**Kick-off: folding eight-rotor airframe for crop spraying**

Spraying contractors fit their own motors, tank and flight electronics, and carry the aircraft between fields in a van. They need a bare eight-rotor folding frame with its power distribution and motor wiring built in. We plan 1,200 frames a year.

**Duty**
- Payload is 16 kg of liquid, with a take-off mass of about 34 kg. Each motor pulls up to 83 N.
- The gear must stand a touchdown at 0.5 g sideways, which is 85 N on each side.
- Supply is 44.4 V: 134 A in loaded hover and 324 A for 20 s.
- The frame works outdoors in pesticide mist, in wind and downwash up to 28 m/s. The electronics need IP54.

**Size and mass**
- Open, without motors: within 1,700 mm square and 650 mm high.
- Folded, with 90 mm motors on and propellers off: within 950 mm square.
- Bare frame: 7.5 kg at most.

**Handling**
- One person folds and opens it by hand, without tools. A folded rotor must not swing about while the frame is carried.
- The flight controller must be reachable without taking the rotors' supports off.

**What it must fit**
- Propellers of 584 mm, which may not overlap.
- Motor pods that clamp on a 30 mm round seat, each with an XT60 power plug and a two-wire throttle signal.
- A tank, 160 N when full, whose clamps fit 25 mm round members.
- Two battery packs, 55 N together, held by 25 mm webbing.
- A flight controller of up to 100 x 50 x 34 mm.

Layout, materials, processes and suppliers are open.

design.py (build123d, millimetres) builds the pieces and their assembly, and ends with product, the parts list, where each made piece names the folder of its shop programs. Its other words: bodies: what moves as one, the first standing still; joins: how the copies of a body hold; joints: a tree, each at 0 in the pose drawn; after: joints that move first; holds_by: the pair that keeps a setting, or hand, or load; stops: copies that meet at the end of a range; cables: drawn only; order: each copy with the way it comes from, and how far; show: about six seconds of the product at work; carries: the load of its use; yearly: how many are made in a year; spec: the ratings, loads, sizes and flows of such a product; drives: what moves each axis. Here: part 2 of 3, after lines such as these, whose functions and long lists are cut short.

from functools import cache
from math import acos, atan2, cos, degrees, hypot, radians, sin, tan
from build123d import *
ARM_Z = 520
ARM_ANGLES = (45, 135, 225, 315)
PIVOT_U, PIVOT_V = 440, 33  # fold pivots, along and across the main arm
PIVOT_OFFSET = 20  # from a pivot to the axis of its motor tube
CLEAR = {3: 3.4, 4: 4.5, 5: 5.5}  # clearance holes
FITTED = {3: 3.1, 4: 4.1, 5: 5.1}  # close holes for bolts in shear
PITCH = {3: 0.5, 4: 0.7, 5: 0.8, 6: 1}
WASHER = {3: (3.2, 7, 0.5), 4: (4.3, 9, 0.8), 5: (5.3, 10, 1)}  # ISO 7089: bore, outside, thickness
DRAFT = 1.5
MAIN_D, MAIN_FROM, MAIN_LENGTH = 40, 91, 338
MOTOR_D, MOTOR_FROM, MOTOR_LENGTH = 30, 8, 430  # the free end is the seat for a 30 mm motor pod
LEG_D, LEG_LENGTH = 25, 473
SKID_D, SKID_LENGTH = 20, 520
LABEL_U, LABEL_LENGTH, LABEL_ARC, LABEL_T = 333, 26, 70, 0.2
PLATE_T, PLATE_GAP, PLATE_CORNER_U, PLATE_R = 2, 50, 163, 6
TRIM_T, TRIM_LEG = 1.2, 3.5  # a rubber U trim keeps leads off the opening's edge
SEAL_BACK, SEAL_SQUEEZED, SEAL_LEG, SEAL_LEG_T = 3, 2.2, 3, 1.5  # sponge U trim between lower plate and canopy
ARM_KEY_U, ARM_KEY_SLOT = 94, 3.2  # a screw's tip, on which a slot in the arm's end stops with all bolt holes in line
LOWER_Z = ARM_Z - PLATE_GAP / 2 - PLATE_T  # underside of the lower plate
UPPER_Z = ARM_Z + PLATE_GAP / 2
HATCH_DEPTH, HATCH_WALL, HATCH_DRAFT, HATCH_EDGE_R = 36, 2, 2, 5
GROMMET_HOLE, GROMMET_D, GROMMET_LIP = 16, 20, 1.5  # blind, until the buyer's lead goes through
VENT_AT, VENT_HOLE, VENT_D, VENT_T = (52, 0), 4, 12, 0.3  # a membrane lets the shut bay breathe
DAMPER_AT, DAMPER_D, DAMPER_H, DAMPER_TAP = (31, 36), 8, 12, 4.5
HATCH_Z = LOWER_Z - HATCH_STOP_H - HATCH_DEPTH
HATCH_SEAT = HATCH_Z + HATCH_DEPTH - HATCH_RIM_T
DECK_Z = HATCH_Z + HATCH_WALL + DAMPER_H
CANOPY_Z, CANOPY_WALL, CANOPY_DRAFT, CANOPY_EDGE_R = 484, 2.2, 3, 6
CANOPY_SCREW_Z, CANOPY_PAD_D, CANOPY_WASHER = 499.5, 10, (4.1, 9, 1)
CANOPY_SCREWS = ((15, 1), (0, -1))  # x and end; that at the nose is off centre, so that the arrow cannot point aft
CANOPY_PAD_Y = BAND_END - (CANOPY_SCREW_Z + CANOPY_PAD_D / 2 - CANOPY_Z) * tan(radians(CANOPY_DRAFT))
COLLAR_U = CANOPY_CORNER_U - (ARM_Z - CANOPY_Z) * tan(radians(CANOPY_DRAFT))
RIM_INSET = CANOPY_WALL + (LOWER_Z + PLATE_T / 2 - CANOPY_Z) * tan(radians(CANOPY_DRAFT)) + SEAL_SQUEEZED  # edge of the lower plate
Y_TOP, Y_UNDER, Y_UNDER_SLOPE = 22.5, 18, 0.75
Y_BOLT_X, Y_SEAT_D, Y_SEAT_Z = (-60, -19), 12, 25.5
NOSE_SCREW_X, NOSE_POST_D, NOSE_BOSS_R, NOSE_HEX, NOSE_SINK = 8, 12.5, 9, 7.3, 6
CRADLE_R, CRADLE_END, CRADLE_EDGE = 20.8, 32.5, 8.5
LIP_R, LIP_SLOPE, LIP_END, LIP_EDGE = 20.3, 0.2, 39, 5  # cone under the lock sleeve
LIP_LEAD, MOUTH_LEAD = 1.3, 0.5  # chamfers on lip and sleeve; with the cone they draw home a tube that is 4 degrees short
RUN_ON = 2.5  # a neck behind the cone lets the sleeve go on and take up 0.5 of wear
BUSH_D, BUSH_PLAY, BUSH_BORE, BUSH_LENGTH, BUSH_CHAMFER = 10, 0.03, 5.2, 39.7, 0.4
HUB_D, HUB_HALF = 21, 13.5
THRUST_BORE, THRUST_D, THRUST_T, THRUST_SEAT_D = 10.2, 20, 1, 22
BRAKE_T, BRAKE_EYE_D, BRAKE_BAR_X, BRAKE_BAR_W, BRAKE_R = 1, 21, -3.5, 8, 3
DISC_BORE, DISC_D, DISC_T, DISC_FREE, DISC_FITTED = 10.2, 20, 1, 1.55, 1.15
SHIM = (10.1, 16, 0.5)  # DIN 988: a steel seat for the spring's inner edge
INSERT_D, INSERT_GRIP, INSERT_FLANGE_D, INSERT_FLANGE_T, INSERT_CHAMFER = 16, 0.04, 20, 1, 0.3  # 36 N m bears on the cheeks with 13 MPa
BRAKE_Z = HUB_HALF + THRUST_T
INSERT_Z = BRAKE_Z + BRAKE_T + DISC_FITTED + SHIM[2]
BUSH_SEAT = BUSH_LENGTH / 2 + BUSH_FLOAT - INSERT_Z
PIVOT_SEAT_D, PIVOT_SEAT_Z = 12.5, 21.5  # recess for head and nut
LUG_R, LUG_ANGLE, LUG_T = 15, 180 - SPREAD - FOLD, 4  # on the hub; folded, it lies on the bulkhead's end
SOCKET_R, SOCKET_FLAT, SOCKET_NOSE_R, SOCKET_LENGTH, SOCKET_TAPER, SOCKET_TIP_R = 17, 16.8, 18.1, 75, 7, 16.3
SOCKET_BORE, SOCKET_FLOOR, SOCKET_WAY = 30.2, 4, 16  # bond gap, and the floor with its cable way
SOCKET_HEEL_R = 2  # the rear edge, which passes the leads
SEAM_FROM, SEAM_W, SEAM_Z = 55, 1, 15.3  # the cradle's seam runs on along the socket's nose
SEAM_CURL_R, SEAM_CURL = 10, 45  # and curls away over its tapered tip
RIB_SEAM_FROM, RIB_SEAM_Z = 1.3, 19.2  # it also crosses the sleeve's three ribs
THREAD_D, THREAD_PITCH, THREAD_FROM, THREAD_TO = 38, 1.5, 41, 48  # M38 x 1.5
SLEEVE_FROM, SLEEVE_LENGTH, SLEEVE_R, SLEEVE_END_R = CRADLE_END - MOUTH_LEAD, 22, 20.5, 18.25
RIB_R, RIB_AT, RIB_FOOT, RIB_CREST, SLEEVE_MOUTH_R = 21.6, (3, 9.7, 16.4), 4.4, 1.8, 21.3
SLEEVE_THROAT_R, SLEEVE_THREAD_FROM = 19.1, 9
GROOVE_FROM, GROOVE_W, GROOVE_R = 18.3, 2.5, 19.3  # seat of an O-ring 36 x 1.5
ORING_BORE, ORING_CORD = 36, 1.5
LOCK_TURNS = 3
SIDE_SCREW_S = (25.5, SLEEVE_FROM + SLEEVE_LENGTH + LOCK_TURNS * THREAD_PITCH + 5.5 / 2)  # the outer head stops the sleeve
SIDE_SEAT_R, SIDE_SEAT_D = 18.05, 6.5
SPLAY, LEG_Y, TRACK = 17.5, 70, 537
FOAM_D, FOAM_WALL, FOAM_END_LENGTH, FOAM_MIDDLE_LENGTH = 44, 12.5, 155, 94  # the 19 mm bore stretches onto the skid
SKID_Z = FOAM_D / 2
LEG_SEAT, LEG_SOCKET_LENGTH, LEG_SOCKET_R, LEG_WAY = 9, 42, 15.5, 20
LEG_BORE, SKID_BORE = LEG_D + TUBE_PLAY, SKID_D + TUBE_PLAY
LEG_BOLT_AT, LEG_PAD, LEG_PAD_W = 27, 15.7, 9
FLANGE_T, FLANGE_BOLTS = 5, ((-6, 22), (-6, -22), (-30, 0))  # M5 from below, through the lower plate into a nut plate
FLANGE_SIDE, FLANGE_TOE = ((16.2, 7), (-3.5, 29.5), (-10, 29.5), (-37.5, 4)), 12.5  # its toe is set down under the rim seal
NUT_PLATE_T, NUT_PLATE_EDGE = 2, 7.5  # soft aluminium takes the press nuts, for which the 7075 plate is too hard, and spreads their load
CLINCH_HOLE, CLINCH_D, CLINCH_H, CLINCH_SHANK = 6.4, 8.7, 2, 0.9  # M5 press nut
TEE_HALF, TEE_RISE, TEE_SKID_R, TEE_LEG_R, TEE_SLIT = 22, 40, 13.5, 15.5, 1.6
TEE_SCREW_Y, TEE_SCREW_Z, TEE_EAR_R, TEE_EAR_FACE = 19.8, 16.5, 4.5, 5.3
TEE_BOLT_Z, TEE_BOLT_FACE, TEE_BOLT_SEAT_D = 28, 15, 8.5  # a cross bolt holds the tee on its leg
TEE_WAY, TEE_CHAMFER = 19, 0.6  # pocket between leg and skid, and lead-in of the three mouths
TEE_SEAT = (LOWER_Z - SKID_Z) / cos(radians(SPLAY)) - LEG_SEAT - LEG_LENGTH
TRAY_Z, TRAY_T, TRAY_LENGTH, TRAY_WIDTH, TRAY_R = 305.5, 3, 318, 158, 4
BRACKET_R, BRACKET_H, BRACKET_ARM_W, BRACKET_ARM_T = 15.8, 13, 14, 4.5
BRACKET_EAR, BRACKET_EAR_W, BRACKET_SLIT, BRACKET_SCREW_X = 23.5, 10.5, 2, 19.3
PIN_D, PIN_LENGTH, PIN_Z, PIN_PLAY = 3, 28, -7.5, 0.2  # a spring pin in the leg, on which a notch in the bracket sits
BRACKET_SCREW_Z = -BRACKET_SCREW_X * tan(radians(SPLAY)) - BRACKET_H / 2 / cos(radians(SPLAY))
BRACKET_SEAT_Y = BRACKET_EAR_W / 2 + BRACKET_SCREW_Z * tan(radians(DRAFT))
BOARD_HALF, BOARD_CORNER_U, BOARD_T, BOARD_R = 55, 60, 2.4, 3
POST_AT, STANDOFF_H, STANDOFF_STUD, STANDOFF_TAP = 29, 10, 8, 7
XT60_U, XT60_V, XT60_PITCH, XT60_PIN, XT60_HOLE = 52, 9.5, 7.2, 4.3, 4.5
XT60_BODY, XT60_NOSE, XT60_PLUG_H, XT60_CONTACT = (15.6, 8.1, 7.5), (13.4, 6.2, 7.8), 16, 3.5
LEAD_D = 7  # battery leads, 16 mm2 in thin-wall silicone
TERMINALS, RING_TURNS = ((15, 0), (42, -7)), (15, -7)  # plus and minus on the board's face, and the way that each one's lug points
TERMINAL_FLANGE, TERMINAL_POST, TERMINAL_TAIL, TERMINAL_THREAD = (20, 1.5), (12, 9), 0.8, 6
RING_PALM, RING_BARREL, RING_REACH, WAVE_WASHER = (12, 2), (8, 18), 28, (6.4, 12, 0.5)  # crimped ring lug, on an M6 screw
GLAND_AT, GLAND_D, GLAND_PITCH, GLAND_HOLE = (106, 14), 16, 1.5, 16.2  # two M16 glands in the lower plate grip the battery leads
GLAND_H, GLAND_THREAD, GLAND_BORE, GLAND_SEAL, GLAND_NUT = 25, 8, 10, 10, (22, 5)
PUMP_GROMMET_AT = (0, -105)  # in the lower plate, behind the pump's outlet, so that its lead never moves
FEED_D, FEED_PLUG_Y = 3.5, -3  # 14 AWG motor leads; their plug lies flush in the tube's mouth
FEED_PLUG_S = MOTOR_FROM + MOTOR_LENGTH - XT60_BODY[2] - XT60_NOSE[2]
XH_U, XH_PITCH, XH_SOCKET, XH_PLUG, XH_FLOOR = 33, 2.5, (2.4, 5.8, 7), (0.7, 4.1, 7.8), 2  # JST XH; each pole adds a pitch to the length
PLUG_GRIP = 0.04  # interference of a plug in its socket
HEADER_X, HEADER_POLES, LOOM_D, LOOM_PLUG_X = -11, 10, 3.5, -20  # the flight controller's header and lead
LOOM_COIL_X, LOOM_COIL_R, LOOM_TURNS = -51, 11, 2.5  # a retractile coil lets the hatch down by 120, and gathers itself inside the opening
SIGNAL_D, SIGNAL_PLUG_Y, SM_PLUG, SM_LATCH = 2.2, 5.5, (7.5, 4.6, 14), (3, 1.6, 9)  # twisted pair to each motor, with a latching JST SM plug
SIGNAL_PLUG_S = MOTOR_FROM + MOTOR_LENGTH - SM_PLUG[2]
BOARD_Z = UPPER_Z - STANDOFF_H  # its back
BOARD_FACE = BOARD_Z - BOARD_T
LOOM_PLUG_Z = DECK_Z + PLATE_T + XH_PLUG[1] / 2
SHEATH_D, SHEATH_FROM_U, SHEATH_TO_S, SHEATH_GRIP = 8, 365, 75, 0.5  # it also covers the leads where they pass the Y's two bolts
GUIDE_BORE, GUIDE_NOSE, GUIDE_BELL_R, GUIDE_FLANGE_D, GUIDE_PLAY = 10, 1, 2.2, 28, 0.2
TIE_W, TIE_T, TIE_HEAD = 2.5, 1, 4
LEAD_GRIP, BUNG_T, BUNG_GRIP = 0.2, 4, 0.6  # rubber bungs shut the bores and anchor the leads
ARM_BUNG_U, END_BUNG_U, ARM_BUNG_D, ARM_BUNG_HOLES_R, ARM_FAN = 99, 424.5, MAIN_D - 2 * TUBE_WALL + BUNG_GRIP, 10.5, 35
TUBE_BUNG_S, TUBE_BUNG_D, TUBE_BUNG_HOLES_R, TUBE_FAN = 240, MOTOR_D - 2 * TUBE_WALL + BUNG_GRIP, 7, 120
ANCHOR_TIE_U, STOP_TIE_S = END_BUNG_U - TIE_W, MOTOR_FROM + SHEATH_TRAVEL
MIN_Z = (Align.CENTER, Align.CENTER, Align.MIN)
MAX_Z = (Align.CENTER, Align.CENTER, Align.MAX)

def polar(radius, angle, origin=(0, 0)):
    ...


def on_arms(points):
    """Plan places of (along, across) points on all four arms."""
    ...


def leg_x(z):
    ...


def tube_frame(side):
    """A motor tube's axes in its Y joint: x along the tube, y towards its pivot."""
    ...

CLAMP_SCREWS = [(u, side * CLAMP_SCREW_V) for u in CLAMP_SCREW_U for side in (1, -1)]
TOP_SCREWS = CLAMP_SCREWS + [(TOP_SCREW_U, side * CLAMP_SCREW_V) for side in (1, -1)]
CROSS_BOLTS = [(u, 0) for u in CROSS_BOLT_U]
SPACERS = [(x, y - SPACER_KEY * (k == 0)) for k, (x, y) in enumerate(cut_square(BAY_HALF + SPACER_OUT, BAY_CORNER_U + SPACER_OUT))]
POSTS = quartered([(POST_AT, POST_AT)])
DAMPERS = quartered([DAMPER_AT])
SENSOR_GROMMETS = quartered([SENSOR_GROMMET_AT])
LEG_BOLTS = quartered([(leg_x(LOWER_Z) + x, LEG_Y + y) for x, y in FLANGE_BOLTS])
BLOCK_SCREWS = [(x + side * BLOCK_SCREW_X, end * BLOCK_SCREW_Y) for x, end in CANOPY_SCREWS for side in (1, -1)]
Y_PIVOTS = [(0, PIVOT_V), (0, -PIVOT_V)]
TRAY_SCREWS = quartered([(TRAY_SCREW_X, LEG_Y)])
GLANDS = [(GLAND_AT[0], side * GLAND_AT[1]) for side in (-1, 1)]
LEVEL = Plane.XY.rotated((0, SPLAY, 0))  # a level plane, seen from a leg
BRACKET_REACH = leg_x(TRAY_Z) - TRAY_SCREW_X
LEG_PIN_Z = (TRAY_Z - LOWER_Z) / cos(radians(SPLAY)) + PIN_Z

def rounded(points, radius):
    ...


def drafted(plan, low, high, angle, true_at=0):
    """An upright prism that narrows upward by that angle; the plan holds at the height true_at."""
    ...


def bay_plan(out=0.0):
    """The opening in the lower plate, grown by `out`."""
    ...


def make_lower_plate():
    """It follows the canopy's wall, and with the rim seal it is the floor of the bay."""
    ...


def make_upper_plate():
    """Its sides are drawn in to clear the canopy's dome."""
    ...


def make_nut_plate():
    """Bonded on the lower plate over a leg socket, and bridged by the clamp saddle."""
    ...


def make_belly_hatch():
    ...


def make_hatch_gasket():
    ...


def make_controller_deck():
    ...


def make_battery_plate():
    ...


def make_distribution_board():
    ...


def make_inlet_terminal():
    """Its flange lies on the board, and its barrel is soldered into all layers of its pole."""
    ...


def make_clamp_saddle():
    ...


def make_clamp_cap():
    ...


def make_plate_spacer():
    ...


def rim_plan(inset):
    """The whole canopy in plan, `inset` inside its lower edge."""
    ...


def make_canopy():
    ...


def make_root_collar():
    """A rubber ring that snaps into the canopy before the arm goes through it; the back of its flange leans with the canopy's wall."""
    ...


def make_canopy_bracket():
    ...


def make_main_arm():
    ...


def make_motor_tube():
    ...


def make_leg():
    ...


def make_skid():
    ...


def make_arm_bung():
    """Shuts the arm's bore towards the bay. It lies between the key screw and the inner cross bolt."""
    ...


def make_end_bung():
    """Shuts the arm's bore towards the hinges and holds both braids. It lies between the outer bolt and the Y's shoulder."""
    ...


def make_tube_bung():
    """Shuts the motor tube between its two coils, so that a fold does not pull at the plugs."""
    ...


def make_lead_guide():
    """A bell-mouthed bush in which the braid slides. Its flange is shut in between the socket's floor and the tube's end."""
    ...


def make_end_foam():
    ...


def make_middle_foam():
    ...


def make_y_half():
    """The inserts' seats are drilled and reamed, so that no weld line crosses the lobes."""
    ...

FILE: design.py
def socket_blank(stock=0.0):
    """The socket without its holes; `stock` is what the machines take off thread, nose, tip and the hub's ends."""
    crest, nose, tip = THREAD_D / 2 + stock, SOCKET_NOSE_R + stock, SOCKET_LENGTH + stock
    with BuildPart() as flank:
        with BuildSketch(Plane.YZ.offset(-1)):
            Circle(PIVOT_OFFSET)
            Rectangle(30, 2 * SOCKET_FLAT, align=(Align.MIN, Align.CENTER), mode=Mode.INTERSECT)
        extrude(amount=CRADLE_END)
        for way in (1, -1):
            split(bisect_by=Plane((CRADLE_END - RUN_ON, 0, 0), z_dir=(-1, 0, way * tan(radians(DRAFT)))))
    with BuildPart() as blank:
        with BuildSketch() as outline:
            Polygon((-1, 0), (tip + stock, 0), (tip, SOCKET_TIP_R + stock), (SOCKET_LENGTH - SOCKET_TAPER, nose),
                    (THREAD_TO + crest - nose + stock, nose), (THREAD_TO + stock, crest),
                    (THREAD_FROM + stock, crest), (LIP_END + 0.6, SOCKET_R), (0, SOCKET_R), align=None)
            fillet(outline.vertices().sort_by_distance((0, SOCKET_R))[0], SOCKET_HEEL_R)
        revolve(axis=Axis.X)
        # The flank fills the cradle's open side
        add(flank.part)
        for way in (1, -1):
            split(bisect_by=Plane((0, 0, 0), z_dir=(1, 0, way * tan(radians(DRAFT)))))
        # Hub and stop lug, with room for a thrust washer at each end
        pivot = (0, PIVOT_OFFSET)
        with BuildSketch() as hub:
            with Locations(pivot):
                Circle(HUB_D / 2)
                Rectangle(LUG_R, LUG_T, rotation=LUG_ANGLE, align=(Align.MIN, Align.MAX))
        for way in (1, -1):
            extrude(hub.sketch, HUB_HALF, dir=(0, 0, way), taper=1)
            with Locations(Plane((*pivot, way * (HUB_HALF + stock)), z_dir=(0, 0, way))):
                Cylinder(THRUST_SEAT_D / 2 - stock, 4, align=MIN_Z, mode=Mode.SUBTRACT)
    return blank.part


def seam_line():
    bend = SOCKET_LENGTH - SOCKET_TAPER
    with BuildLine() as seam:
        Line((SEAM_FROM, CRADLE_EDGE), (bend, CRADLE_EDGE))
        JernArc((bend, CRADLE_EDGE), (1, 0), SEAM_CURL_R, -SEAM_CURL)
    return seam.wire()


def make_tube_socket():
    with BuildPart() as socket:
        add(socket_blank())
        with BuildSketch():
            Polygon((-1, 0), (SOCKET_LENGTH, 0), (SOCKET_LENGTH, SOCKET_BORE / 2 + 0.4), (SOCKET_LENGTH - 0.4, SOCKET_BORE / 2),
                    (MOTOR_FROM, SOCKET_BORE / 2), (MOTOR_FROM, GUIDE_FLANGE_D / 2), (SOCKET_FLOOR, GUIDE_FLANGE_D / 2),
                    (SOCKET_FLOOR, SOCKET_WAY / 2), (-1, SOCKET_WAY / 2), align=None)
        revolve(axis=Axis.X, mode=Mode.SUBTRACT)
        for way in (1, -1):
            with Locations(Plane((0, PIVOT_OFFSET, way * HUB_HALF), z_dir=(0, 0, way))):
                CounterSinkHole(BUSH_D / 2, BUSH_D / 2 + BUSH_CHAMFER, 2 * HUB_HALF, 90)
            with BuildSketch(Plane.XY.offset(way * SEAM_Z)):
                SlotArc(seam_line(), SEAM_W)
            extrude(amount=way * 3, mode=Mode.SUBTRACT)
        with Locations(*[Plane((s, SIDE_SEAT_R, 0), z_dir=(0, 1, 0)) for s in SIDE_SCREW_S]):
            Cylinder(SIDE_SEAT_D / 2, 5, align=MIN_Z, mode=Mode.SUBTRACT)
            Cylinder(3 / 2, 5, align=MAX_Z, mode=Mode.SUBTRACT)
    return socket.part


def sleeve_outside():
    """(along, radius) from the mouth."""
    ribs = [(at + way * width / 2, r) for at in RIB_AT
            for way, width, r in ((-1, RIB_FOOT, SLEEVE_R), (-1, RIB_CREST, RIB_R), (1, RIB_CREST, RIB_R), (1, RIB_FOOT, SLEEVE_R))]
    return [(0, SLEEVE_MOUTH_R), *ribs[1:], (SLEEVE_LENGTH - 0.4, SLEEVE_R), (SLEEVE_LENGTH, SLEEVE_R - 0.4)]


def sleeve_inside():
    """(along, radius) from the mouth: lead-in, cone, throat, thread, O-ring groove and end wall."""
    cone_to, groove_to = MOUTH_LEAD + (LIP_R - SLEEVE_THROAT_R) / LIP_SLOPE, GROOVE_FROM + GROOVE_W
    return [(0, LIP_R + MOUTH_LEAD), (MOUTH_LEAD, LIP_R), (cone_to, SLEEVE_THROAT_R), (SLEEVE_THREAD_FROM, SLEEVE_THROAT_R),
            (SLEEVE_THREAD_FROM + 0.1, THREAD_D / 2), (GROOVE_FROM, THREAD_D / 2), (GROOVE_FROM, GROOVE_R), (groove_to, GROOVE_R),
            (groove_to, SLEEVE_END_R), (SLEEVE_LENGTH, SLEEVE_END_R)]


def make_lock_sleeve():
    with BuildPart() as sleeve:
        with BuildSketch(Plane.XZ):
            Polygon(*[(r, s) for s, r in sleeve_outside() + sleeve_inside()[::-1]], align=None)
        revolve(axis=Axis.Z)
        for way in (1, -1):
            with BuildSketch(Plane.YZ.offset(way * RIB_SEAM_Z)):
                with Locations((CRADLE_EDGE, SLEEVE_LENGTH)):
                    SlotCenterToCenter(2 * (SLEEVE_LENGTH - RIB_SEAM_FROM), SEAM_W, rotation=90)
            extrude(amount=way * 3, mode=Mode.SUBTRACT)
    return sleeve.part


def brake_outline():
    with BuildSketch() as outline:
        with Locations(*Y_PIVOTS):
            Circle(BRAKE_EYE_D / 2)
        with Locations((BRAKE_BAR_X, 0)):
            Rectangle(BRAKE_BAR_W, 2 * PIVOT_V)
        fillet(outline.vertices().filter_by(lambda v: abs(v.Y) < PIVOT_V - 1), BRAKE_R)
    return outline.sketch


def make_brake_plate():
    """An eye on each pivot takes a disc spring's rim; the bar between them passes behind the nose post."""
    with BuildPart() as plate:
        extrude(brake_outline(), BRAKE_T)
        with Locations(*Y_PIVOTS):
            Hole(THRUST_BORE / 2)
    return plate.part


def make_pivot_bush():
    with BuildPart() as bush:
        Cylinder((BUSH_D - BUSH_PLAY) / 2, BUSH_LENGTH)
        chamfer(bush.edges().filter_by(GeomType.CIRCLE), BUSH_CHAMFER)
        Hole(BUSH_BORE / 2)
    return bush.part


def make_pivot_insert():
    """Knurled, and pressed into a cheek from inside, up to its flange. It takes the bush's end and the bolt's head or nut."""
    height = Y_TOP - INSERT_Z
    with BuildPart() as insert:
        Cylinder((INSERT_D + INSERT_GRIP) / 2, height, align=MIN_Z)
        chamfer(insert.edges().sort_by(Axis.Z)[-1], INSERT_CHAMFER)
        Cylinder(INSERT_FLANGE_D / 2, INSERT_FLANGE_T, align=MIN_Z)
        Cylinder(BUSH_D / 2, BUSH_SEAT, align=MIN_Z, mode=Mode.SUBTRACT)
        chamfer(insert.edges().group_by(Axis.Z)[0].sort_by(SortBy.RADIUS)[0], INSERT_CHAMFER)
        with Locations((0, 0, height)):
            CounterBoreHole(BUSH_BORE / 2, PIVOT_SEAT_D / 2, Y_TOP - PIVOT_SEAT_Z)
    return insert.part


# ---------------------------------------------------------------- landing gear; z runs up the leg, x outward
def level_slice(plan, thickness):
    """A level slab under the origin, whose drafted edges follow the leg."""
    with BuildPart() as slab:
        add(drafted(plan, -25, 15, -DRAFT))
        split(bisect_by=LEVEL, keep=Keep.BOTTOM)
        split(bisect_by=LEVEL.offset(-thickness))
    return slab.part


def toe_relief(reach=40):
    """The room for the rim seal over the flange's toe."""
    depth = SEAL_LEG_T + 0.2
    with BuildPart() as room:
        with BuildSketch(Plane(LEVEL.origin, x_dir=LEVEL.x_dir, z_dir=(0, -1, 0))):
            Polygon((FLANGE_TOE - 1, 1), (FLANGE_TOE + depth, -depth), (reach, -depth), (reach, 1), align=None)
        extrude(amount=reach, both=True)
    return room.part


def leg_socket_blank():
    flange = level_slice(rounded([(x, -y) for x, y in reversed(FLANGE_SIDE)] + list(FLANGE_SIDE), 5), FLANGE_T)
    with BuildPart() as blank:
        with BuildSketch(Plane.XY.offset(-LEG_SOCKET_LENGTH)):
            Circle(LEG_SOCKET_R - 0.2)
        extrude(amount=LEG_SOCKET_LENGTH + 10, taper=-0.8)
        with BuildSketch(Plane.XY.offset(-LEG_SOCKET_LENGTH)):
            RectangleRounded(2 * LEG_PAD - 0.4, LEG_PAD_W, 1)
        extrude(amount=LEG_SOCKET_LENGTH + 10, taper=-0.8)
        split(bisect_by=LEVEL, keep=Keep.BOTTOM)
        add(flange)
        add(toe_relief(), mode=Mode.SUBTRACT)
    return blank.part


def make_leg_socket():
    with BuildPart() as socket:
        add(leg_socket_blank())
        with BuildSketch(Plane.XZ):
            mouth = -LEG_SOCKET_LENGTH
            Polygon((0, mouth), (LEG_BORE / 2 + 0.5, mouth), (LEG_BORE / 2, mouth + 0.5), (LEG_BORE / 2, -LEG_SEAT), (LEG_WAY / 2, -LEG_SEAT),
                    (LEG_WAY / 2 + 0.4, 8), (0, 8), align=None)
        revolve(axis=Axis.Z, mode=Mode.SUBTRACT)
        with Locations(*[LEVEL * Pos(x, y) for x, y in FLANGE_BOLTS]):
            Cylinder(CLEAR[5] / 2, FLANGE_T, align=MAX_Z, mode=Mode.SUBTRACT)
        with Locations(Plane.YZ * Pos(0, -LEG_BOLT_AT)):
            Hole(FITTED[4] / 2)
    return socket.part


def tee_slit():
    with BuildSketch() as slit:
        Rectangle(TEE_SLIT, 4 * TEE_HALF)
    return drafted(slit.sketch, 0, 2 * TEE_RISE, -0.6, TEE_SCREW_Z)


def tee_seat(stock):
    """The room for the leg's end and the pocket under it; with `stock`, as it is moulded."""
    seat, way, top = LEG_BORE / 2 - stock, TEE_WAY / 2, 2 * TEE_RISE
    if stock:
        mouth = [(seat + (top - TEE_SEAT) * tan(radians(0.6)), top)]
    else:
        mouth = [(seat, TEE_RISE - TEE_CHAMFER), (seat + 2 * TEE_CHAMFER, TEE_RISE + TEE_CHAMFER), (seat, top)]
    with BuildPart() as room:
        with BuildSketch(Plane.XZ):
            Polygon((0, 0), (way - 0.2, 0), (way, TEE_SEAT + stock), (seat, TEE_SEAT + stock), *mouth, (0, top), align=None)
        revolve(axis=Axis.Z)
    return room.part


def tee_blank():
    """Two barrels and two screw ears, drafted both ways from the plane of leg and skid."""
    with BuildSketch() as ends:
        Polygon((-TEE_HALF, -20), (TEE_HALF, -20), (TEE_HALF, TEE_RISE), (-TEE_HALF, TEE_RISE), align=None)
    with BuildPart() as blank:
        with BuildSketch(Plane.XZ):
            Circle(TEE_SKID_R)
        extrude(amount=TEE_HALF + 1, both=True)
        with BuildSketch(Plane.XZ):
            Polygon((0, 0), (TEE_SKID_R - 1, 0), (TEE_LEG_R, TEE_SEAT - 2), (TEE_LEG_R, TEE_RISE + 1), (0, TEE_RISE + 1), align=None)
        revolve(axis=Axis.Z)
        add(Plane.YZ * drafted(ends.sketch, 0, 20, DRAFT), mode=Mode.INTERSECT)
        with BuildSketch(Plane.YZ):
            with Locations((0, TEE_SCREW_Z)):
                SlotCenterToCenter(2 * TEE_SCREW_Y, 2 * TEE_EAR_R)
        extrude(amount=TEE_EAR_FACE, taper=DRAFT)
        mirror(about=Plane.YZ)
        with Locations(*[Plane.YZ * Pos(side * TEE_SCREW_Y, TEE_SCREW_Z) for side in (1, -1)]):
            Hole(CLEAR[3] / 2)
        with Locations(*[Plane((side * TEE_BOLT_FACE, 0, TEE_BOLT_Z), z_dir=(side, 0, 0)) for side in (1, -1)]):
            Cone(TEE_BOLT_SEAT_D / 2, TEE_BOLT_SEAT_D / 2 + 0.3, 1, align=MIN_Z, mode=Mode.SUBTRACT)
    return blank.part


def make_skid_tee():
    """Slit from the top down to the skid, so that two screws pinch both leg and skid."""
    with BuildPart() as tee:
        add(tee_blank())
        with Locations(*[Plane((0, end * TEE_HALF, 0), z_dir=(0, end, 0)) for end in (1, -1)]):
            CounterSinkHole(SKID_BORE / 2, SKID_BORE / 2 + TEE_CHAMFER, 2 * TEE_HALF, 90)
        with Locations(Plane.YZ * Pos(0, TEE_BOLT_Z)):
            Hole(FITTED[3] / 2)
        add([tee_seat(stock=0), tee_slit()], mode=Mode.SUBTRACT)
    return tee.part


def bracket_blank(stock):
    """A slit collar round the leg, with a level arm under the battery plate; `stock` is what the reamer takes from its bore."""
    with BuildSketch() as collar:
        Circle(BRACKET_R)
        Rectangle(BRACKET_EAR, BRACKET_EAR_W, align=(Align.MIN, Align.CENTER))
        fillet(collar.vertices(), 1.5)
    with BuildSketch() as arm:
        with Locations((-BRACKET_REACH * cos(radians(SPLAY)) / 2, 0)):
            SlotCenterToCenter(BRACKET_REACH * cos(radians(SPLAY)), BRACKET_ARM_W)
    with BuildSketch() as slit:
        Rectangle(2 * BRACKET_EAR, BRACKET_SLIT, align=(Align.MIN, Align.CENTER))
    with BuildPart() as blank:
        add([level_slice(collar.sketch, BRACKET_H), level_slice(arm.sketch, BRACKET_ARM_T)])
        with BuildSketch(Plane.XY.offset(6)):
            Circle(LEG_BORE / 2 - stock)
        extrude(amount=-30, taper=1 if stock else 0, mode=Mode.SUBTRACT)
        add(drafted(slit.sketch, -30, 5, 1, BRACKET_SCREW_Z), mode=Mode.SUBTRACT)
        # The notch that sits on the leg's pin
        half = (PIN_D + PIN_PLAY) / 2
        with BuildSketch(Plane.YZ):
            with Locations((0, PIN_Z - PIN_PLAY / 2)):
                Circle(half)
                Polygon((half, 0), (-half, 0), (-half - 1, -6), (half + 1, -6), align=None)
        extrude(amount=-BRACKET_R - 2, mode=Mode.SUBTRACT)
    return blank.part


def make_plate_bracket():
    with BuildPart() as bracket:
        add(bracket_blank(stock=0))
        with Locations(LEVEL * Pos(-BRACKET_REACH, 0)):
            Cylinder(CLEAR[4] / 2, BRACKET_ARM_T, align=MAX_Z, mode=Mode.SUBTRACT)
        with Locations(Plane.XZ * Pos(BRACKET_SCREW_X, BRACKET_SCREW_Z)):
            Hole(CLEAR[3] / 2)
    return bracket.part


# ---------------------------------------------------------------- bought parts
@cache
def cap_screw(d, length):
    """ISO 4762"""
    head, key = {3: (5.5, 2.5), 4: (7, 3), 5: (8.5, 4), 6: (10, 5)}[d]
    with BuildPart() as screw:
        Cylinder(head / 2, d, align=MIN_Z)
        chamfer(screw.edges().sort_by(Axis.Z)[-1], d / 10)
        Cylinder(d / 2, length, align=MAX_Z)
        chamfer(screw.edges().sort_by(Axis.Z)[0], min(0.12 * d, 0.6))
        with BuildSketch(Plane.XY.offset(d)):
            RegularPolygon(key / 2, 6, major_radius=False)
        extrude(amount=-0.55 * d, mode=Mode.SUBTRACT)
    return screw.part


@cache
def button_screw(d, length):
    """ISO 7380"""
    head, height, key = 1.9 * d, 0.55 * d, {3: 2, 4: 2.5, 5: 3}[d]
    with BuildPart() as screw:
        with BuildSketch(Plane.XZ):
            with BuildLine():
                Polyline((0.4 * d, height), (0, height), (0, -length), (0.38 * d, -length), (d / 2, 0.12 * d - length), (d / 2, 0),
                         (head / 2, 0), (head / 2, 0.15 * height))
                RadiusArc((head / 2, 0.15 * height), (0.4 * d, height), -1.1 * d)
            make_face()
        revolve(axis=Axis.Z)
        with BuildSketch(Plane.XY.offset(height)):
            RegularPolygon(key / 2, 6, major_radius=False)
        extrude(amount=-0.65 * height, mode=Mode.SUBTRACT)
    return screw.part


@cache
def lock_nut(d):
    """ISO 10511"""
    flats, body, height = {3: (5.5, 2.4, 4), 4: (7, 3.2, 5), 5: (8, 4.7, 6.2)}[d]
    with BuildPart() as nut:
        with BuildSketch():
            RegularPolygon(flats / 2, 6, major_radius=False)
        extrude(amount=body)
        with Locations((0, 0, body)):
            Cone(0.47 * flats, 0.4 * flats, height - body, align=MIN_Z)
        Hole(d / 2)
    return nut.part


@cache
def washer(bore, outside, thickness):
    with BuildPart() as disc:
        Cylinder(outside / 2, thickness, align=MIN_Z)
        Hole(bore / 2)
    return disc.part


def clinch_nut():
    with BuildPart() as nut:
        Cylinder(CLINCH_D / 2, CLINCH_H, align=MIN_Z)
        Cylinder(CLINCH_HOLE / 2, CLINCH_SHANK, align=MAX_Z)
        Hole(5 / 2)
    return nut.part


def disc_spring():
    """As fitted: its rim lies on the brake plate, its bore on the shim."""
    bore, rim = DISC_BORE / 2, DISC_D / 2
    with BuildPart() as disc:
        with BuildSketch(Plane.XZ):
            Polygon((rim, 0), (rim, DISC_T), (bore, DISC_FITTED), (bore, DISC_FITTED - DISC_T), align=None)
        revolve(axis=Axis.Z)
    return disc.part


def spring_pin():
    """ISO 8752"""
    with BuildPart() as pin:
        Cylinder(PIN_D / 2, PIN_LENGTH, align=MAX_Z)
        chamfer(pin.edges().filter_by(GeomType.CIRCLE), 0.3)
        Hole(0.3 * PIN_D)
    return pin.part


def rim_seal():
    """A U trim, pushed on round the lower plate's edge; its back is squeezed by the canopy."""
    with BuildPart() as seal:
        add(drafted(rim_plan(RIM_INSET - SEAL_BACK), -SEAL_LEG_T, PLATE_T + SEAL_LEG_T, CANOPY_DRAFT, PLATE_T / 2))
        extrude(rim_plan(RIM_INSET + SEAL_LEG), 2 * PLATE_T, both=True, mode=Mode.SUBTRACT)
        extrude(rim_plan(RIM_INSET), PLATE_T, dir=(0, 0, 1), mode=Mode.SUBTRACT)
    return seal.part


def edge_trim():
    with BuildPart() as trim:
        extrude(Pos(0, 0, -TRIM_T) * bay_plan(TRIM_LEG), PLATE_T + 2 * TRIM_T)
        extrude(bay_plan(-TRIM_T), 2 * PLATE_T, both=True, mode=Mode.SUBTRACT)
        extrude(bay_plan(2 * TRIM_LEG) - bay_plan(), PLATE_T, dir=(0, 0, 1), mode=Mode.SUBTRACT)
    return trim.part


def ring_lug():
    (width, thickness), (outside, length) = RING_PALM, RING_BARREL
    with BuildPart() as lug:
        with BuildSketch():
            Circle(width / 2)
            Rectangle(RING_REACH / 2, width, align=(Align.MIN, Align.CENTER))
            Circle(WAVE_WASHER[0] / 2, mode=Mode.SUBTRACT)
        extrude(amount=thickness)
        with Locations(Plane((RING_REACH, 0, (outside + thickness) / 2), z_dir=(1, 0, 0))):
            Cylinder(outside / 2, length, align=MAX_Z)
    return lug.part


def cable_tie():
    with BuildPart() as tie:
        with BuildSketch():
            Circle(SHEATH_D / 2 + TIE_T)
            with Locations(((SHEATH_D + TIE_HEAD) / 2, 0)):
                Rectangle(TIE_HEAD, TIE_HEAD)
            Circle((SHEATH_D - LEAD_GRIP) / 2, mode=Mode.SUBTRACT)
        extrude(amount=TIE_W)
    return tie.part


def blind_grommet():
    with BuildPart() as grommet:
        Cylinder(GROMMET_HOLE / 2, PLATE_T, align=MIN_Z)
        with Locations((0, 0, -GROMMET_LIP), (0, 0, PLATE_T)):
            Cylinder(GROMMET_D / 2, GROMMET_LIP, align=MIN_Z)
        Cylinder(GROMMET_HOLE / 2 - GROMMET_LIP, PLATE_T + GROMMET_LIP, align=MIN_Z, mode=Mode.SUBTRACT)
    return grommet.part


def vent_patch():
    with BuildPart() as patch:
        Cylinder(VENT_D / 2, VENT_T, align=MIN_Z)
    return patch.part


def o_ring():
    with BuildPart() as seal:
        Torus((ORING_BORE + ORING_CORD) / 2, ORING_CORD / 2)
    return seal.part


def standoff():
    """Nylon, hexagonal, with an M3 hole below and an M3 stud above."""
    with BuildPart() as post:
        with BuildSketch():
            RegularPolygon(5.5 / 2, 6, major_radius=False)
        extrude(amount=STANDOFF_H)
        Cylinder(3 / 2, STANDOFF_H + STANDOFF_STUD, align=MIN_Z)
        Cylinder(3 / 2, STANDOFF_TAP, align=MIN_Z, mode=Mode.SUBTRACT)
    return post.part


def damper():
    """Rubber bobbin with an M3 nut in each end."""
    with BuildPart() as bobbin:
        Cylinder(DAMPER_D / 2, DAMPER_H, align=MIN_Z)
        with Locations((0, 0, 0), (0, 0, DAMPER_H - DAMPER_TAP)):
            Cylinder(3 / 2, DAMPER_TAP, align=MIN_Z, mode=Mode.SUBTRACT)
    return bobbin.part


def cable_gland():
    with BuildPart() as gland:
        with BuildSketch(Plane.XZ):
            Polygon((0, -GLAND_THREAD), (GLAND_D / 2, -GLAND_THREAD), (GLAND_D / 2, 5.5), (10.6, 5.5), (10.6, 19), (10.05, 20.1),
                    (7.6, GLAND_H), (0, GLAND_H), align=None)
        revolve(axis=Axis.Z)
        with BuildSketch():
            RegularPolygon(19 / 2, 6, major_radius=False)
        extrude(amount=3.5)
        Hole(LEAD_D / 2)
        with Locations((0, 0, GLAND_H - GLAND_SEAL)):
            Hole(GLAND_BORE / 2, GLAND_H)
    return gland.part


def gland_nut():
    flats, height = GLAND_NUT
    with BuildPart() as nut:
        with BuildSketch():
            RegularPolygon(flats / 2, 6, major_radius=False)
        extrude(amount=height)
        Hole(GLAND_D / 2)
    return nut.part


def xt60_section(length, width):
    """Two corners are cut off, so that the plug goes in one way only."""
    with BuildSketch() as section:
        Rectangle(length, width)
        chamfer(section.vertices().group_by(Axis.X)[-1], 0.3 * width)
    return section.sketch


def xt60_female(pins):
    with BuildPart() as socket:
        extrude(xt60_section(*XT60_BODY[:2]), XT60_BODY[2])
        extrude(Plane.XY.offset(XT60_BODY[2]) * xt60_section(*XT60_NOSE[:2]), XT60_NOSE[2])
        with Locations(*[(way * XT60_PITCH / 2, 0, XT60_BODY[2]) for way in (1, -1)]):
            Cylinder((XT60_CONTACT - PLUG_GRIP) / 2, XT60_NOSE[2], align=MIN_Z, mode=Mode.SUBTRACT)
        if pins:
            with GridLocations(XT60_PITCH, 0, 2, 1):
                Cylinder(XT60_PIN / 2, BOARD_T + 1.5, align=MAX_Z)
    return socket.part


def xt60_male():
    with BuildPart() as plug:
        extrude(xt60_section(*XT60_BODY[:2]), XT60_PLUG_H)
        extrude(xt60_section(*XT60_NOSE[:2]), XT60_NOSE[2], mode=Mode.SUBTRACT)
        with Locations(*[(way * XT60_PITCH / 2, 0, 1) for way in (1, -1)]):
            Cylinder(XT60_CONTACT / 2, XT60_NOSE[2], align=MIN_Z)
    return plug.part

def xh_plug(poles, shrink=0.0):
    length, width, height = XH_PLUG
    with BuildPart() as plug:
        Box(length + poles * XH_PITCH, width - shrink, height, align=MIN_Z)
        with Locations((0, width / 2)):
            Box(XH_PITCH, 1.7, height, align=MIN_Z)
    return plug.part


def xh_socket(poles):
    """A slot in one wall takes the plug's key."""
    length, width, height = XH_SOCKET
    pocket = xh_plug(poles, PLUG_GRIP)
    with BuildPart() as socket:
        Box(length + poles * XH_PITCH, width, height, align=MIN_Z)
        add(Pos(0, 0, XH_FLOOR) * pocket, mode=Mode.SUBTRACT)
    return socket.part


def sm_plug():
    with BuildPart() as plug:
        Box(*SM_PLUG, align=MIN_Z)
        with Locations((0, (SM_PLUG[1] + SM_LATCH[1]) / 2, SM_PLUG[2])):
            Box(*SM_LATCH, align=MAX_Z)
    return plug.part


def label():
    with BuildPart() as sticker:
        with BuildSketch(Plane.XZ):
            with Locations((LABEL_U, (MAIN_D + LABEL_T) / 2)):
                Rectangle(LABEL_LENGTH, LABEL_T)
        revolve(axis=Axis.X, revolution_arc=LABEL_ARC)
    return sticker.part


# ---------------------------------------------------------------- where things stand
FLIP = Rot(180, 0, 0)
ALONG_X, ALONG_Y = Rot(0, 90, 0), Rot(-90, 0, 0)  # turn z that way
ARMS = [Pos(0, 0, ARM_Z) * Rot(0, 0, angle) for angle in ARM_ANGLES]
JOINTS = [arm * Pos(PIVOT_U, 0) for arm in ARMS]
TUBES = [joint * tube_frame(side) for joint in JOINTS for side in (1, -1)]
PIVOTS = [joint * Pos(x, y) for joint in JOINTS for x, y in Y_PIVOTS]
SLEEVES = [tube * Pos(SLEEVE_FROM, 0) * ALONG_X for tube in TUBES]
BOARD = Pos(0, 0, BOARD_Z) * FLIP
OUTLETS, SIGNAL_OUTLETS = [[arm * Pos(u, side * XT60_V, BOARD_FACE - ARM_Z) * Rot(0, 0, 90 * side) * FLIP for arm in ARMS for side in (1, -1)]
                           for u in (XT60_U, XH_U)]
HEADER = BOARD * Pos(HEADER_X, 0, BOARD_T)
LUGS = [BOARD * Pos(x, y, BOARD_T + TERMINAL_POST[1]) * Rot(0, 0, turn) for (x, y), turn in zip(TERMINALS, RING_TURNS)]
Y_HALVES = [joint * turn for joint in JOINTS for turn in (Rot(), FLIP)]
ARM_SIDES = [arm * turn for arm in ARMS for turn in (Rot(), FLIP)]  # the side of an arm that leads to each motor tube
ENDS = [Rot(0, 0, turn) for turn in (0, 180)]
FEED_PLUGS = [tube * Pos(FEED_PLUG_S, FEED_PLUG_Y) * ALONG_X * end for tube, end in zip(TUBES, ENDS * len(ARMS))]


def on_legs(z):
    return [end * Pos(leg_x(z), side * LEG_Y, z) * Rot(0, -SPLAY, 0) for end in ENDS for side in (1, -1)]


LEGS, BRACKETS, TEES = on_legs(LOWER_Z), on_legs(TRAY_Z), on_legs(SKID_Z)
NUT_PLATES = [end * Pos(leg_x(LOWER_Z), side * LEG_Y, LOWER_Z + PLATE_T) for end in ENDS for side in (1, -1)]
BLOCKS = [Pos(x, 0) * turn for (x, _), turn in zip(CANOPY_SCREWS, ENDS)]
CANOPY_PADS = [block * Pos(0, CANOPY_PAD_Y, CANOPY_SCREW_Z) * ALONG_Y for block in BLOCKS]
PIVOT_ENDS = [pivot * end for pivot in PIVOTS for end in (Rot(), FLIP)]
TEE_BOLTS = [tee * Pos(0, 0, TEE_BOLT_Z) * ALONG_X for tee in TEES]
SKIDS = [end * Pos(TRACK / 2, 0, SKID_Z) for end in ENDS]
TEE_SCREWS = [tee * Pos(0, side * TEE_SCREW_Y, TEE_SCREW_Z) * ALONG_X for tee in TEES for side in (1, -1)]
PINCH_SCREWS = [bracket * Pos(BRACKET_SCREW_X, 0, BRACKET_SCREW_Z) * ALONG_Y for bracket in BRACKETS]
LEG_CROSS = [leg * Pos(0, 0, -LEG_BOLT_AT) * ALONG_X for leg in LEGS]
Y_BOLTS = [joint * Pos(x, 0) for joint in JOINTS for x in Y_BOLT_X]


def up(z):
    return Pos(0, 0, z)


def down(z):
    """Upside down, at that height."""
    return Pos(0, 0, z) * FLIP


if __name__ == "__main__":
    saddle, cap, spacer, block, collar = make_clamp_saddle(), make_clamp_cap(), make_plate_spacer(), make_canopy_bracket(), make_root_collar()
    main_arm, y_half, bush, insert = make_main_arm(), make_y_half(), make_pivot_bush(), make_pivot_insert()
    socket, sleeve, motor_tube = make_tube_socket(), make_lock_sleeve(), make_motor_tube()
    arm_bung, end_bung, tube_bung, guide = make_arm_bung(), make_end_bung(), make_tube_bung(), make_lead_guide()
    brake_plate, nut_plate, terminal = make_brake_plate(), make_nut_plate(), make_inlet_terminal()
    leg_socket, leg, tee, skid, bracket = make_leg_socket(), make_leg(), make_skid_tee(), make_skid(), make_plate_bracket()
    end_foam, middle_foam = make_end_foam(), make_middle_foam()
    seal, sticker, gland, ring_nut, bobbin = o_ring(), label(), cable_gland(), gland_nut(), damper()
    disc, press_nut, pin = disc_spring(), clinch_nut(), spring_pin()
    post, lug, tie, grommet = standoff(), ring_lug(), cable_tie(), blind_grommet()
    outlet, plug, feed_plug = xt60_female(pins=True), xt60_male(), xt60_female(pins=False)
    signal_outlet, signal_plug, throttle_plug = xh_socket(2), xh_plug(2), sm_plug()

    assembly = Compound(children=[
        up(LOWER_Z) * make_lower_plate(),  # Lower plate-1
        up(LOWER_Z) * rim_seal(),  # Rim seal-1
        up(LOWER_Z) * edge_trim(),  # Edge trim-1
        up(UPPER_Z) * make_upper_plate(),  # Upper plate-1
        *[arm * saddle for arm in ARMS],  # Clamp saddle
        *[arm * cap for arm in ARMS],  # Clamp cap
        *[Pos(x, y, LOWER_Z + PLATE_T) * spacer for x, y in SPACERS],  # Plate spacer
        *[Pos(x, y, UPPER_Z + PLATE_T) * button_screw(3, 10) for x, y in on_arms(TOP_SCREWS) + SPACERS],  # Top screw
        *[Pos(x, y) * down(LOWER_Z) * cap_screw(3, 35) for x, y in on_arms(CLAMP_SCREWS)],  # Clamp screw
        *[Pos(x, y) * down(LOWER_Z - WASHER[4][2]) * cap_screw(4, 55) for x, y in on_arms(CROSS_BOLTS)],  # Root bolt
        *[Pos(x, y) * down(LOWER_Z) * washer(*WASHER[4]) for x, y in on_arms(CROSS_BOLTS)],  # Root washer
        *[Pos(x, y) * down(LOWER_Z) * button_screw(3, 10) for x, y in on_arms([(ARM_KEY_U, 0)])],  # Key screw
        make_canopy(),  # Canopy-1
        *[place * up(LOWER_Z + PLATE_T) * block for place in BLOCKS],  # Canopy bracket
        *[Pos(x, y) * down(LOWER_Z) * button_screw(3, 8) for x, y in BLOCK_SCREWS],  # Bracket screw
        *[pad * washer(*CANOPY_WASHER) for pad in CANOPY_PADS],  # Canopy washer
        *[pad * up(CANOPY_WASHER[2]) * button_screw(4, 16) for pad in CANOPY_PADS],  # Canopy screw
        *[arm * Pos(COLLAR_U, 0) * ALONG_X * collar for arm in ARMS],  # Root collar
        *[arm * main_arm for arm in ARMS],  # Main arm
        *[arm * Pos(ARM_BUNG_U, 0) * ALONG_X * arm_bung for arm in ARMS],  # Arm bung
        *[arm * Pos(END_BUNG_U, 0) * ALONG_X * end_bung for arm in ARMS],  # End bung
        *[side * Pos(ANCHOR_TIE_U, ARM_BUNG_HOLES_R) * ALONG_X * tie for side in ARM_SIDES],  # Anchor tie
        *[arm * Rot(-LABEL_ARC / 2, 0, 0) * sticker for arm in ARMS],  # Label
        *[place * y_half for place in Y_HALVES],  # Y half
        *[bolt * up(Y_SEAT_Z) * button_screw(5, 60) for bolt in Y_BOLTS],  # Arm bolt
        *[bolt * down(-Y_SEAT_Z) * washer(*WASHER[5]) for bolt in Y_BOLTS],  # Arm washer
        *[bolt * down(-Y_SEAT_Z - WASHER[5][2]) * lock_nut(5) for bolt in Y_BOLTS],  # Arm nut
        *[joint * Pos(NOSE_SCREW_X, 0, Y_TOP - NOSE_SINK) * cap_screw(4, 40) for joint in JOINTS],  # Nose screw
        *[joint * Pos(NOSE_SCREW_X, 0) * down(NOSE_SINK - Y_TOP) * lock_nut(4) for joint in JOINTS],  # Nose nut
        *[pivot * bush for pivot in PIVOTS],  # Pivot bush
        *[end * up(INSERT_Z) * insert for end in PIVOT_ENDS],  # Pivot insert
        *[end * up(HUB_HALF) * washer(THRUST_BORE, THRUST_D, THRUST_T) for end in PIVOT_ENDS],  # Thrust washer
        *[place * up(BRAKE_Z) * brake_plate for place in Y_HALVES],  # Brake plate
        *[end * up(BRAKE_Z + BRAKE_T) * disc for end in PIVOT_ENDS],  # Disc spring
        *[end * up(INSERT_Z - SHIM[2]) * washer(*SHIM) for end in PIVOT_ENDS],  # Spring shim
        *[pivot * up(PIVOT_SEAT_Z) * button_screw(5, 50) for pivot in PIVOTS],  # Pivot screw
        *[pivot * down(-PIVOT_SEAT_Z) * lock_nut(5) for pivot in PIVOTS],  # Pivot nut
        *[tube * socket for tube in TUBES],  # Tube socket
        *[tube * ALONG_X * guide for tube in TUBES],  # Lead guide
        *[tube * Pos(STOP_TIE_S, 0) * ALONG_X * tie for tube in TUBES],  # Stop tie
        *[tube * Pos(TUBE_BUNG_S, 0) * ALONG_X * tube_bung for tube in TUBES],  # Tube bung
        *[tube * motor_tube for tube in TUBES],  # Motor tube
        *[tube * Pos(SIDE_SCREW_S[0], SIDE_SEAT_R) * ALONG_Y * cap_screw(3, 5) for tube in TUBES],  # Tube screw
        *[tube * Pos(SIDE_SCREW_S[1], SIDE_SEAT_R) * ALONG_Y * cap_screw(3, 5) for tube in TUBES],  # Stop screw
        *[place * sleeve for place in SLEEVES],  # Lock sleeve
        *[place * up(GROOVE_FROM + GROOVE_W / 2) * seal for place in SLEEVES],  # Lock O-ring
        *[place * leg_socket for place in LEGS],  # Leg socket
        *[Pos(x, y) * down(LOWER_Z - FLANGE_T) * cap_screw(5, 12) for x, y in LEG_BOLTS],  # Flange screw
        *[place * nut_plate for place in NUT_PLATES],  # Nut plate
        *[place * Pos(x, y, NUT_PLATE_T) * press_nut for place in NUT_PLATES for x, y in FLANGE_BOLTS],  # Flange nut
        *[place * leg for place in LEGS],  # Leg
        *[place * Pos(LEG_D / 2, 0, LEG_PIN_Z) * ALONG_X * pin for place in LEGS],  # Leg pin
        *[bolt * up(LEG_PAD + 0.05) * cap_screw(4, 40) for bolt in LEG_CROSS],  # Leg bolt
        *[bolt * down(-LEG_PAD - 0.05) * lock_nut(4) for bolt in LEG_CROSS],  # Leg nut
        *[place * tee for place in TEES],  # Skid tee
        *[screw * end * up(TEE_EAR_FACE) * washer(*WASHER[3]) for screw in TEE_SCREWS for end in (Rot(), FLIP)],  # Tee washer
        *[screw * up(TEE_EAR_FACE + WASHER[3][2]) * cap_screw(3, 20) for screw in TEE_SCREWS],  # Tee screw
        *[screw * down(-TEE_EAR_FACE - WASHER[3][2]) * lock_nut(3) for screw in TEE_SCREWS],  # Tee nut
        *[bolt * up(TEE_BOLT_FACE) * cap_screw(3, 35) for bolt in TEE_BOLTS],  # Foot bolt
        *[bolt * down(-TEE_BOLT_FACE) * lock_nut(3) for bolt in TEE_BOLTS],  # Foot nut
        *[place * skid for place in SKIDS],  # Skid
        *[place * middle_foam for place in SKIDS],  # Middle foam
        *[place * Pos(0, side * (SKID_LENGTH - FOAM_END_LENGTH) / 2) * end_foam for place in SKIDS for side in (1, -1)],  # End foam
        *[place * bracket for place in BRACKETS],  # Plate bracket
        *[screw * up(BRACKET_SEAT_Y + 0.05) * cap_screw(3, 16) for screw in PINCH_SCREWS],  # Pinch screw
        *[screw * down(-BRACKET_SEAT_Y - 0.05) * lock_nut(3) for screw in PINCH_SCREWS],  # Pinch nut
        up(TRAY_Z) * make_battery_plate(),  # Battery plate-1
        *[Pos(x, y, TRAY_Z + TRAY_T) * cap_screw(4, 14) for x, y in TRAY_SCREWS],  # Plate screw
        *[Pos(x, y) * down(TRAY_Z - BRACKET_ARM_T) * lock_nut(4) for x, y in TRAY_SCREWS],  # Plate nut
        *[Pos(x, y) * down(LOWER_Z) * gland for x, y in GLANDS],  # Cable gland
        *[Pos(x, y, LOWER_Z + PLATE_T) * ring_nut for x, y in GLANDS],  # Gland nut
        Pos(*PUMP_GROMMET_AT, LOWER_Z) * grommet,  # Pump grommet-1
        *[Pos(x, y, BOARD_Z) * post for x, y in POSTS],  # Board standoff
        *[Pos(x, y, UPPER_Z + PLATE_T) * lock_nut(3) for x, y in POSTS],  # Standoff nut
        *[Pos(x, y) * down(BOARD_FACE) * button_screw(3, 8) for x, y in POSTS],  # Standoff screw
        BOARD * make_distribution_board(),  # Distribution board-1
        *[BOARD * Pos(x, y, BOARD_T) * terminal for x, y in TERMINALS],  # Inlet terminal
        *[place * lug for place in LUGS],  # Ring lug
        *[place * up(RING_PALM[1]) * washer(*WAVE_WASHER) for place in LUGS],  # Terminal washer
        *[place * up(RING_PALM[1] + WAVE_WASHER[2]) * cap_screw(TERMINAL_THREAD, 10) for place in LUGS],  # Terminal screw
        *[place * outlet for place in OUTLETS],  # Motor outlet
        *[place * up(XT60_BODY[2]) * plug for place in OUTLETS],  # Board plug
        *[place * feed_plug for place in FEED_PLUGS],  # Motor plug
        *[place * signal_outlet for place in SIGNAL_OUTLETS],  # Signal outlet
        *[place * up(XH_FLOOR) * signal_plug for place in SIGNAL_OUTLETS],  # Signal plug
        *[tube * Pos(SIGNAL_PLUG_S, SIGNAL_PLUG_Y) * ALONG_X * throttle_plug for tube in TUBES],  # Throttle plug
        HEADER * xh_socket(HEADER_POLES),  # Controller header-1
        HEADER * up(XH_FLOOR) * xh_plug(HEADER_POLES),  # Header plug-1
        Pos(LOOM_PLUG_X, -LOOM_COIL_R, LOOM_PLUG_Z) * ALONG_X * Rot(0, 0, 90) * xh_plug(HEADER_POLES),  # Controller plug-1
        up(HATCH_Z) * make_belly_hatch(),  # Belly hatch-1
        up(HATCH_Z + HATCH_DEPTH) * make_hatch_gasket(),  # Hatch gasket-1
        *[Pos(x, y) * down(HATCH_SEAT) * washer(*WASHER[3]) for x, y in SPACERS],  # Hatch washer
        *[Pos(x, y) * down(HATCH_SEAT - WASHER[3][2]) * button_screw(3, 12) for x, y in SPACERS],  # Hatch screw
        *[Pos(x, y, HATCH_Z) * grommet for x, y in SENSOR_GROMMETS],  # Sensor grommet
        Pos(*VENT_AT, HATCH_Z + HATCH_WALL) * vent_patch(),  # Bay vent-1
        *[Pos(x, y, DECK_Z - DAMPER_H) * bobbin for x, y in DAMPERS],  # Deck damper
        *[Pos(x, y) * down(HATCH_Z) * button_screw(3, 6) for x, y in DAMPERS],  # Damper screw
        up(DECK_Z) * make_controller_deck(),  # Controller deck-1
        *[Pos(x, y, DECK_Z + PLATE_T) * button_screw(3, 6) for x, y in DAMPERS],  # Deck screw
    ])


# ---------------------------------------------------------------- the product
CARBON_TUBE = "roll-wrapped carbon and epoxy tube, 3K twill outside, ground to h9, 60 GPa and 600 MPa or more along it"
LAMINATE = "phenolic laminate"
CENTRE_PLATES = "aluminium 7075-T6"
WEAVE, BLACK, WHITE, ANODISED, STAINLESS = "#232427 plastic", "#1b1b1d plastic", "#f3f3f6 plastic", "#1b1b1d anodised", "stainless steel"
LOCK_ANGLE = 360 * LOCK_TURNS
TUBE_NUMBERS = range(1, len(TUBES) + 1)
ABOVE, BELOW = (0, 0, 1), (0, 0, -1)


def made(name, material, finish, **more):
    return {name: {"folder": name.lower().replace(" ", "_"), "material": material, "finish": finish, **more}}


def bought(what, finish, *names, **more):
    return {name: {"bought": what, "finish": finish, **more} for name in names}


def thread(male, d, start, end, pitch=None):
    return {"male": male, "d": d, "pitch": pitch or PITCH[d], "from": list(start), "to": list(end)}


def upright(male, d, low, length, pitch=None):
    return thread(male, d, (0, 0, low), (0, 0, low + length), pitch)


def copies(name, count, group=0):
    """The names of the group-th run of `count` copies."""
    return [f"{name}-{group * count + k + 1}" for k in range(count)]


def point(place, x=0, y=0, z=0):
    return [round(c, 3) for c in (place * Pos(x, y, z)).position]


def way(place, x=0, y=0, z=0):
    return [round(c, 6) for c in (place * Pos(x, y, z)).position - place.position]


def put(names, direction, travel):
    return {"put": [names] if isinstance(names, str) else names, "from": list(direction), "travel": travel}


def y_halves(n):
    return copies("Y half", 2, (n - 1) // 2)


def core_steps():
    """Plates and clamps, the board, then the canopy and its collars, all before the arms."""
    # The clamp screws are only started here, and are tightened from below once the arms are in
    roof = [{"put": ["Upper plate-1"]}, put(copies("Clamp cap", 4) + copies("Plate spacer", 8) + copies("Board standoff", 4), BELOW, 30),
            put(copies("Top screw", len(on_arms(TOP_SCREWS) + SPACERS)) + copies("Standoff nut", 4), ABOVE, 20)]
    nut_plates = [{"group": f"nut plate {k + 1}", "steps": [{"put": [f"Nut plate-{k + 1}"]}, put(copies("Flange nut", 3, k), ABOVE, 10)]}
                  for k in range(4)]
    return [
        {"put": ["Lower plate-1"]}, *[step for group in nut_plates for step in (group, put("@" + group["group"], ABOVE, 10))],
        *[{"put": [trim], "in_place": "wound"} for trim in ("Rim seal-1", "Edge trim-1")], put("Pump grommet-1", ABOVE, 15),
        put(copies("Cable gland", 2), BELOW, 15), put(copies("Gland nut", 2), ABOVE, 15),
        put(copies("Canopy bracket", 2), ABOVE, 30), put(copies("Bracket screw", 4), BELOW, 15),
        put(copies("Clamp saddle", 4), ABOVE, 30), put(copies("Key screw", 4), BELOW, 15),
        {"group": "roof", "steps": roof}, put("@roof", ABOVE, 70), put(copies("Clamp screw", 16), BELOW, 40),
        put(copies("Leg socket", 4), BELOW, 30), put(copies("Flange screw", len(LEG_BOLTS)), BELOW, 20),
        *board_steps(),
        put("Canopy-1", ABOVE, 110),
        *[put(f"Canopy {name}-{k + 1}", way(pad, z=1), 20) for k, pad in enumerate(CANOPY_PADS) for name in ("washer", "screw")],
        *[put(f"Root collar-{k + 1}", way(arm, x=1), 20) for k, arm in enumerate(ARMS)],
    ]


def board_steps():
    """The board goes up through the opening before any lead lies there, and comes out the same way; all its screws face the opening."""
    # The battery leads, with their lugs crimped on and sleeved, are fed down through the glands from the open side
    parts = copies("Inlet terminal", 2) + copies("Motor outlet", 8) + copies("Signal outlet", 8) + ["Controller header-1"]
    return [{"group": "board", "steps": [{"put": ["Distribution board-1"]}, put(parts, BELOW, 15)]}, put("@board", BELOW, 60),
            put(copies("Standoff screw", 4), BELOW, 55), put(copies("Ring lug", 2), BELOW, 12),
            put(copies("Terminal washer", 2), BELOW, 40), put(copies("Terminal screw", 2), BELOW, 45)]


def arm_steps(k):
    """One arm is built aside, lying on its lower Y half, and pushed through its collar into its clamp, up to the key screw."""
    # Braids, ties, guides and bungs are threaded on the leads, and drawn into the tubes with them before the plugs go on
    numbers = (2 * k + 1, 2 * k + 2)
    upper, lower = copies("Y half", 2, k)
    above, below = [2 * n - 1 for n in numbers], [2 * n for n in numbers]
    upper_brake, lower_brake = [[[f"Spring shim-{n}" for n in ends], [f"Disc spring-{n}" for n in ends], [plate], [f"Thrust washer-{n}" for n in ends]]
                                for ends, plate in zip((above, below), copies("Brake plate", 2, k))]
    outward = way(ARMS[k], x=1)
    arm = [{"put": [f"Main arm-{k + 1}"]}, put(copies("Anchor tie", 2, k), outward, 20), put(f"End bung-{k + 1}", outward, 20),
           put(f"Arm bung-{k + 1}", way(ARMS[k], x=-1), 20)]
    steps = [{"put": [lower]}, put([f"Pivot insert-{n}" for n in below], ABOVE, 45), put(copies("Pivot bush", 2, k), ABOVE, 30),
             *[put(names, ABOVE, 45) for names in lower_brake],
             {"group": f"main {k + 1}", "steps": arm}, put(f"@main {k + 1}", ABOVE, 40)]
    for n in numbers:
        along, inward = way(TUBES[n - 1], x=1), way(TUBES[n - 1], y=1)
        tube = [{"put": [f"Tube socket-{n}"]}, *[put(f"{name}-{n}", along, 90) for name in ("Lead guide", "Stop tie", "Motor tube")],
                put(f"Tube bung-{n}", along, MOTOR_LENGTH / 2), put(f"Tube screw-{n}", inward, 15)]
        steps += [{"group": f"tube {n}", "steps": tube}, put(f"@tube {n}", ABOVE, 50)]
    steps += [*[put(names, ABOVE, 15) for names in reversed(upper_brake)],
              {"group": f"half {k + 1}", "steps": [{"put": [upper]}, put([f"Pivot insert-{n}" for n in above], BELOW, 45)]},
              put(f"@half {k + 1}", ABOVE, 40),
              put(copies("Arm bolt", 2, k) + copies("Pivot screw", 2, k) + [f"Nose screw-{k + 1}"], ABOVE, 70),
              put(copies("Arm washer", 2, k), BELOW, 20),
              put(copies("Arm nut", 2, k) + copies("Pivot nut", 2, k) + [f"Nose nut-{k + 1}"], BELOW, 20)]
    for n in numbers:
        along, inward = way(TUBES[n - 1], x=1), way(TUBES[n - 1], y=1)
        steps += [{"group": f"lock {n}", "steps": [{"put": [f"Lock sleeve-{n}"]}, put(f"Lock O-ring-{n}", along, 15)]},
                  put(f"@lock {n}", along, MOTOR_LENGTH),
                  put(f"Stop screw-{n}", inward, 15), put([f"Motor plug-{n}", f"Throttle plug-{n}"], along, 30)]
    steps += [put(f"Label-{k + 1}", ABOVE, 10)]
    return [{"group": f"arm {k + 1}", "steps": steps}, put(f"@arm {k + 1}", outward, 120)]


def hatch_steps():
    """The arms' leads are plugged in through the opening. Hatch and deck are built on the bench, and only the controller's lead joins them to the frame."""
    tray = [{"put": ["Belly hatch-1"]}, put(["Hatch gasket-1", "Bay vent-1", *copies("Sensor grommet", 4)], ABOVE, 40),
            put(copies("Deck damper", 4), ABOVE, 40), put(copies("Damper screw", 4), BELOW, 15),
            put("Controller deck-1", ABOVE, 30), put(copies("Deck screw", 4), ABOVE, 30), put("Controller plug-1", ABOVE, 30)]
    return [put(copies("Signal plug", 8), BELOW, 45), put(copies("Board plug", 8), BELOW, 40), put("Header plug-1", BELOW, 45),
            {"group": "tray", "steps": tray}, put("@tray", BELOW, 40),
            put(copies("Hatch washer", 8), BELOW, 10), put(copies("Hatch screw", 8), BELOW, 20)]


def gear_steps(side):
    """Each leg takes its bracket and tee, which its pin and bolts set; the skid then goes through both tees."""
    steps = []
    for n in (2 * side + 1, 2 * side + 2):
        upward, downward = way(LEGS[n - 1], z=1), way(LEGS[n - 1], z=-1)
        outward, inward, aft, fore = way(LEGS[n - 1], x=1), way(LEGS[n - 1], x=-1), way(LEGS[n - 1], y=1), way(LEGS[n - 1], y=-1)
        washers = copies("Tee washer", 4, n - 1)
        leg = [{"put": [f"Leg-{n}"]}, put(f"Leg pin-{n}", inward, 35),
               put(f"Plate bracket-{n}", upward, 230), put(f"Pinch screw-{n}", aft, 25), put(f"Pinch nut-{n}", fore, 12),
               put(f"Skid tee-{n}", downward, 40), put(washers[::2], outward, 10), put(washers[1::2], inward, 10),
               put([f"Foot bolt-{n}", *copies("Tee screw", 2, n - 1)], outward, 45),
               put([f"Foot nut-{n}", *copies("Tee nut", 2, n - 1)], inward, 15)]
        steps += [{"group": f"leg {n}", "steps": leg}, put(f"@leg {n}", downward, 50),
                  put(f"Leg bolt-{n}", outward, 50), put(f"Leg nut-{n}", inward, 12)]
    # The tee screws are tightened once the skid is in; the middle foam is threaded on between the tees as it passes
    return steps + [put(f"Skid-{side + 1}", (0, 1, 0), SKID_LENGTH), {"put": [f"Middle foam-{side + 1}"], "along": f"Skid-{side + 1}"},
                    *[put(name, way(SKIDS[side], y=end), 170) for name, end in zip(copies("End foam", 2, side), (1, -1))]]


def coil(place, start, end, radius, turns, phase):
    """A spare length that lies as an open spiral in a bore, and runs out straight at both ends."""
    steps, stations = 6 * turns, []
    for k in range(steps + 1):
        t = k / steps
        angle, rate = phase + 360 * turns * t * t * (3 - 2 * t), radians(360) * turns * 6 * t * (1 - t) * radius / (end - start)
        stations.append((point(place, start + t * (end - start), *polar(radius, angle)), way(place, 1, *polar(rate, angle + 90))))
    return stations
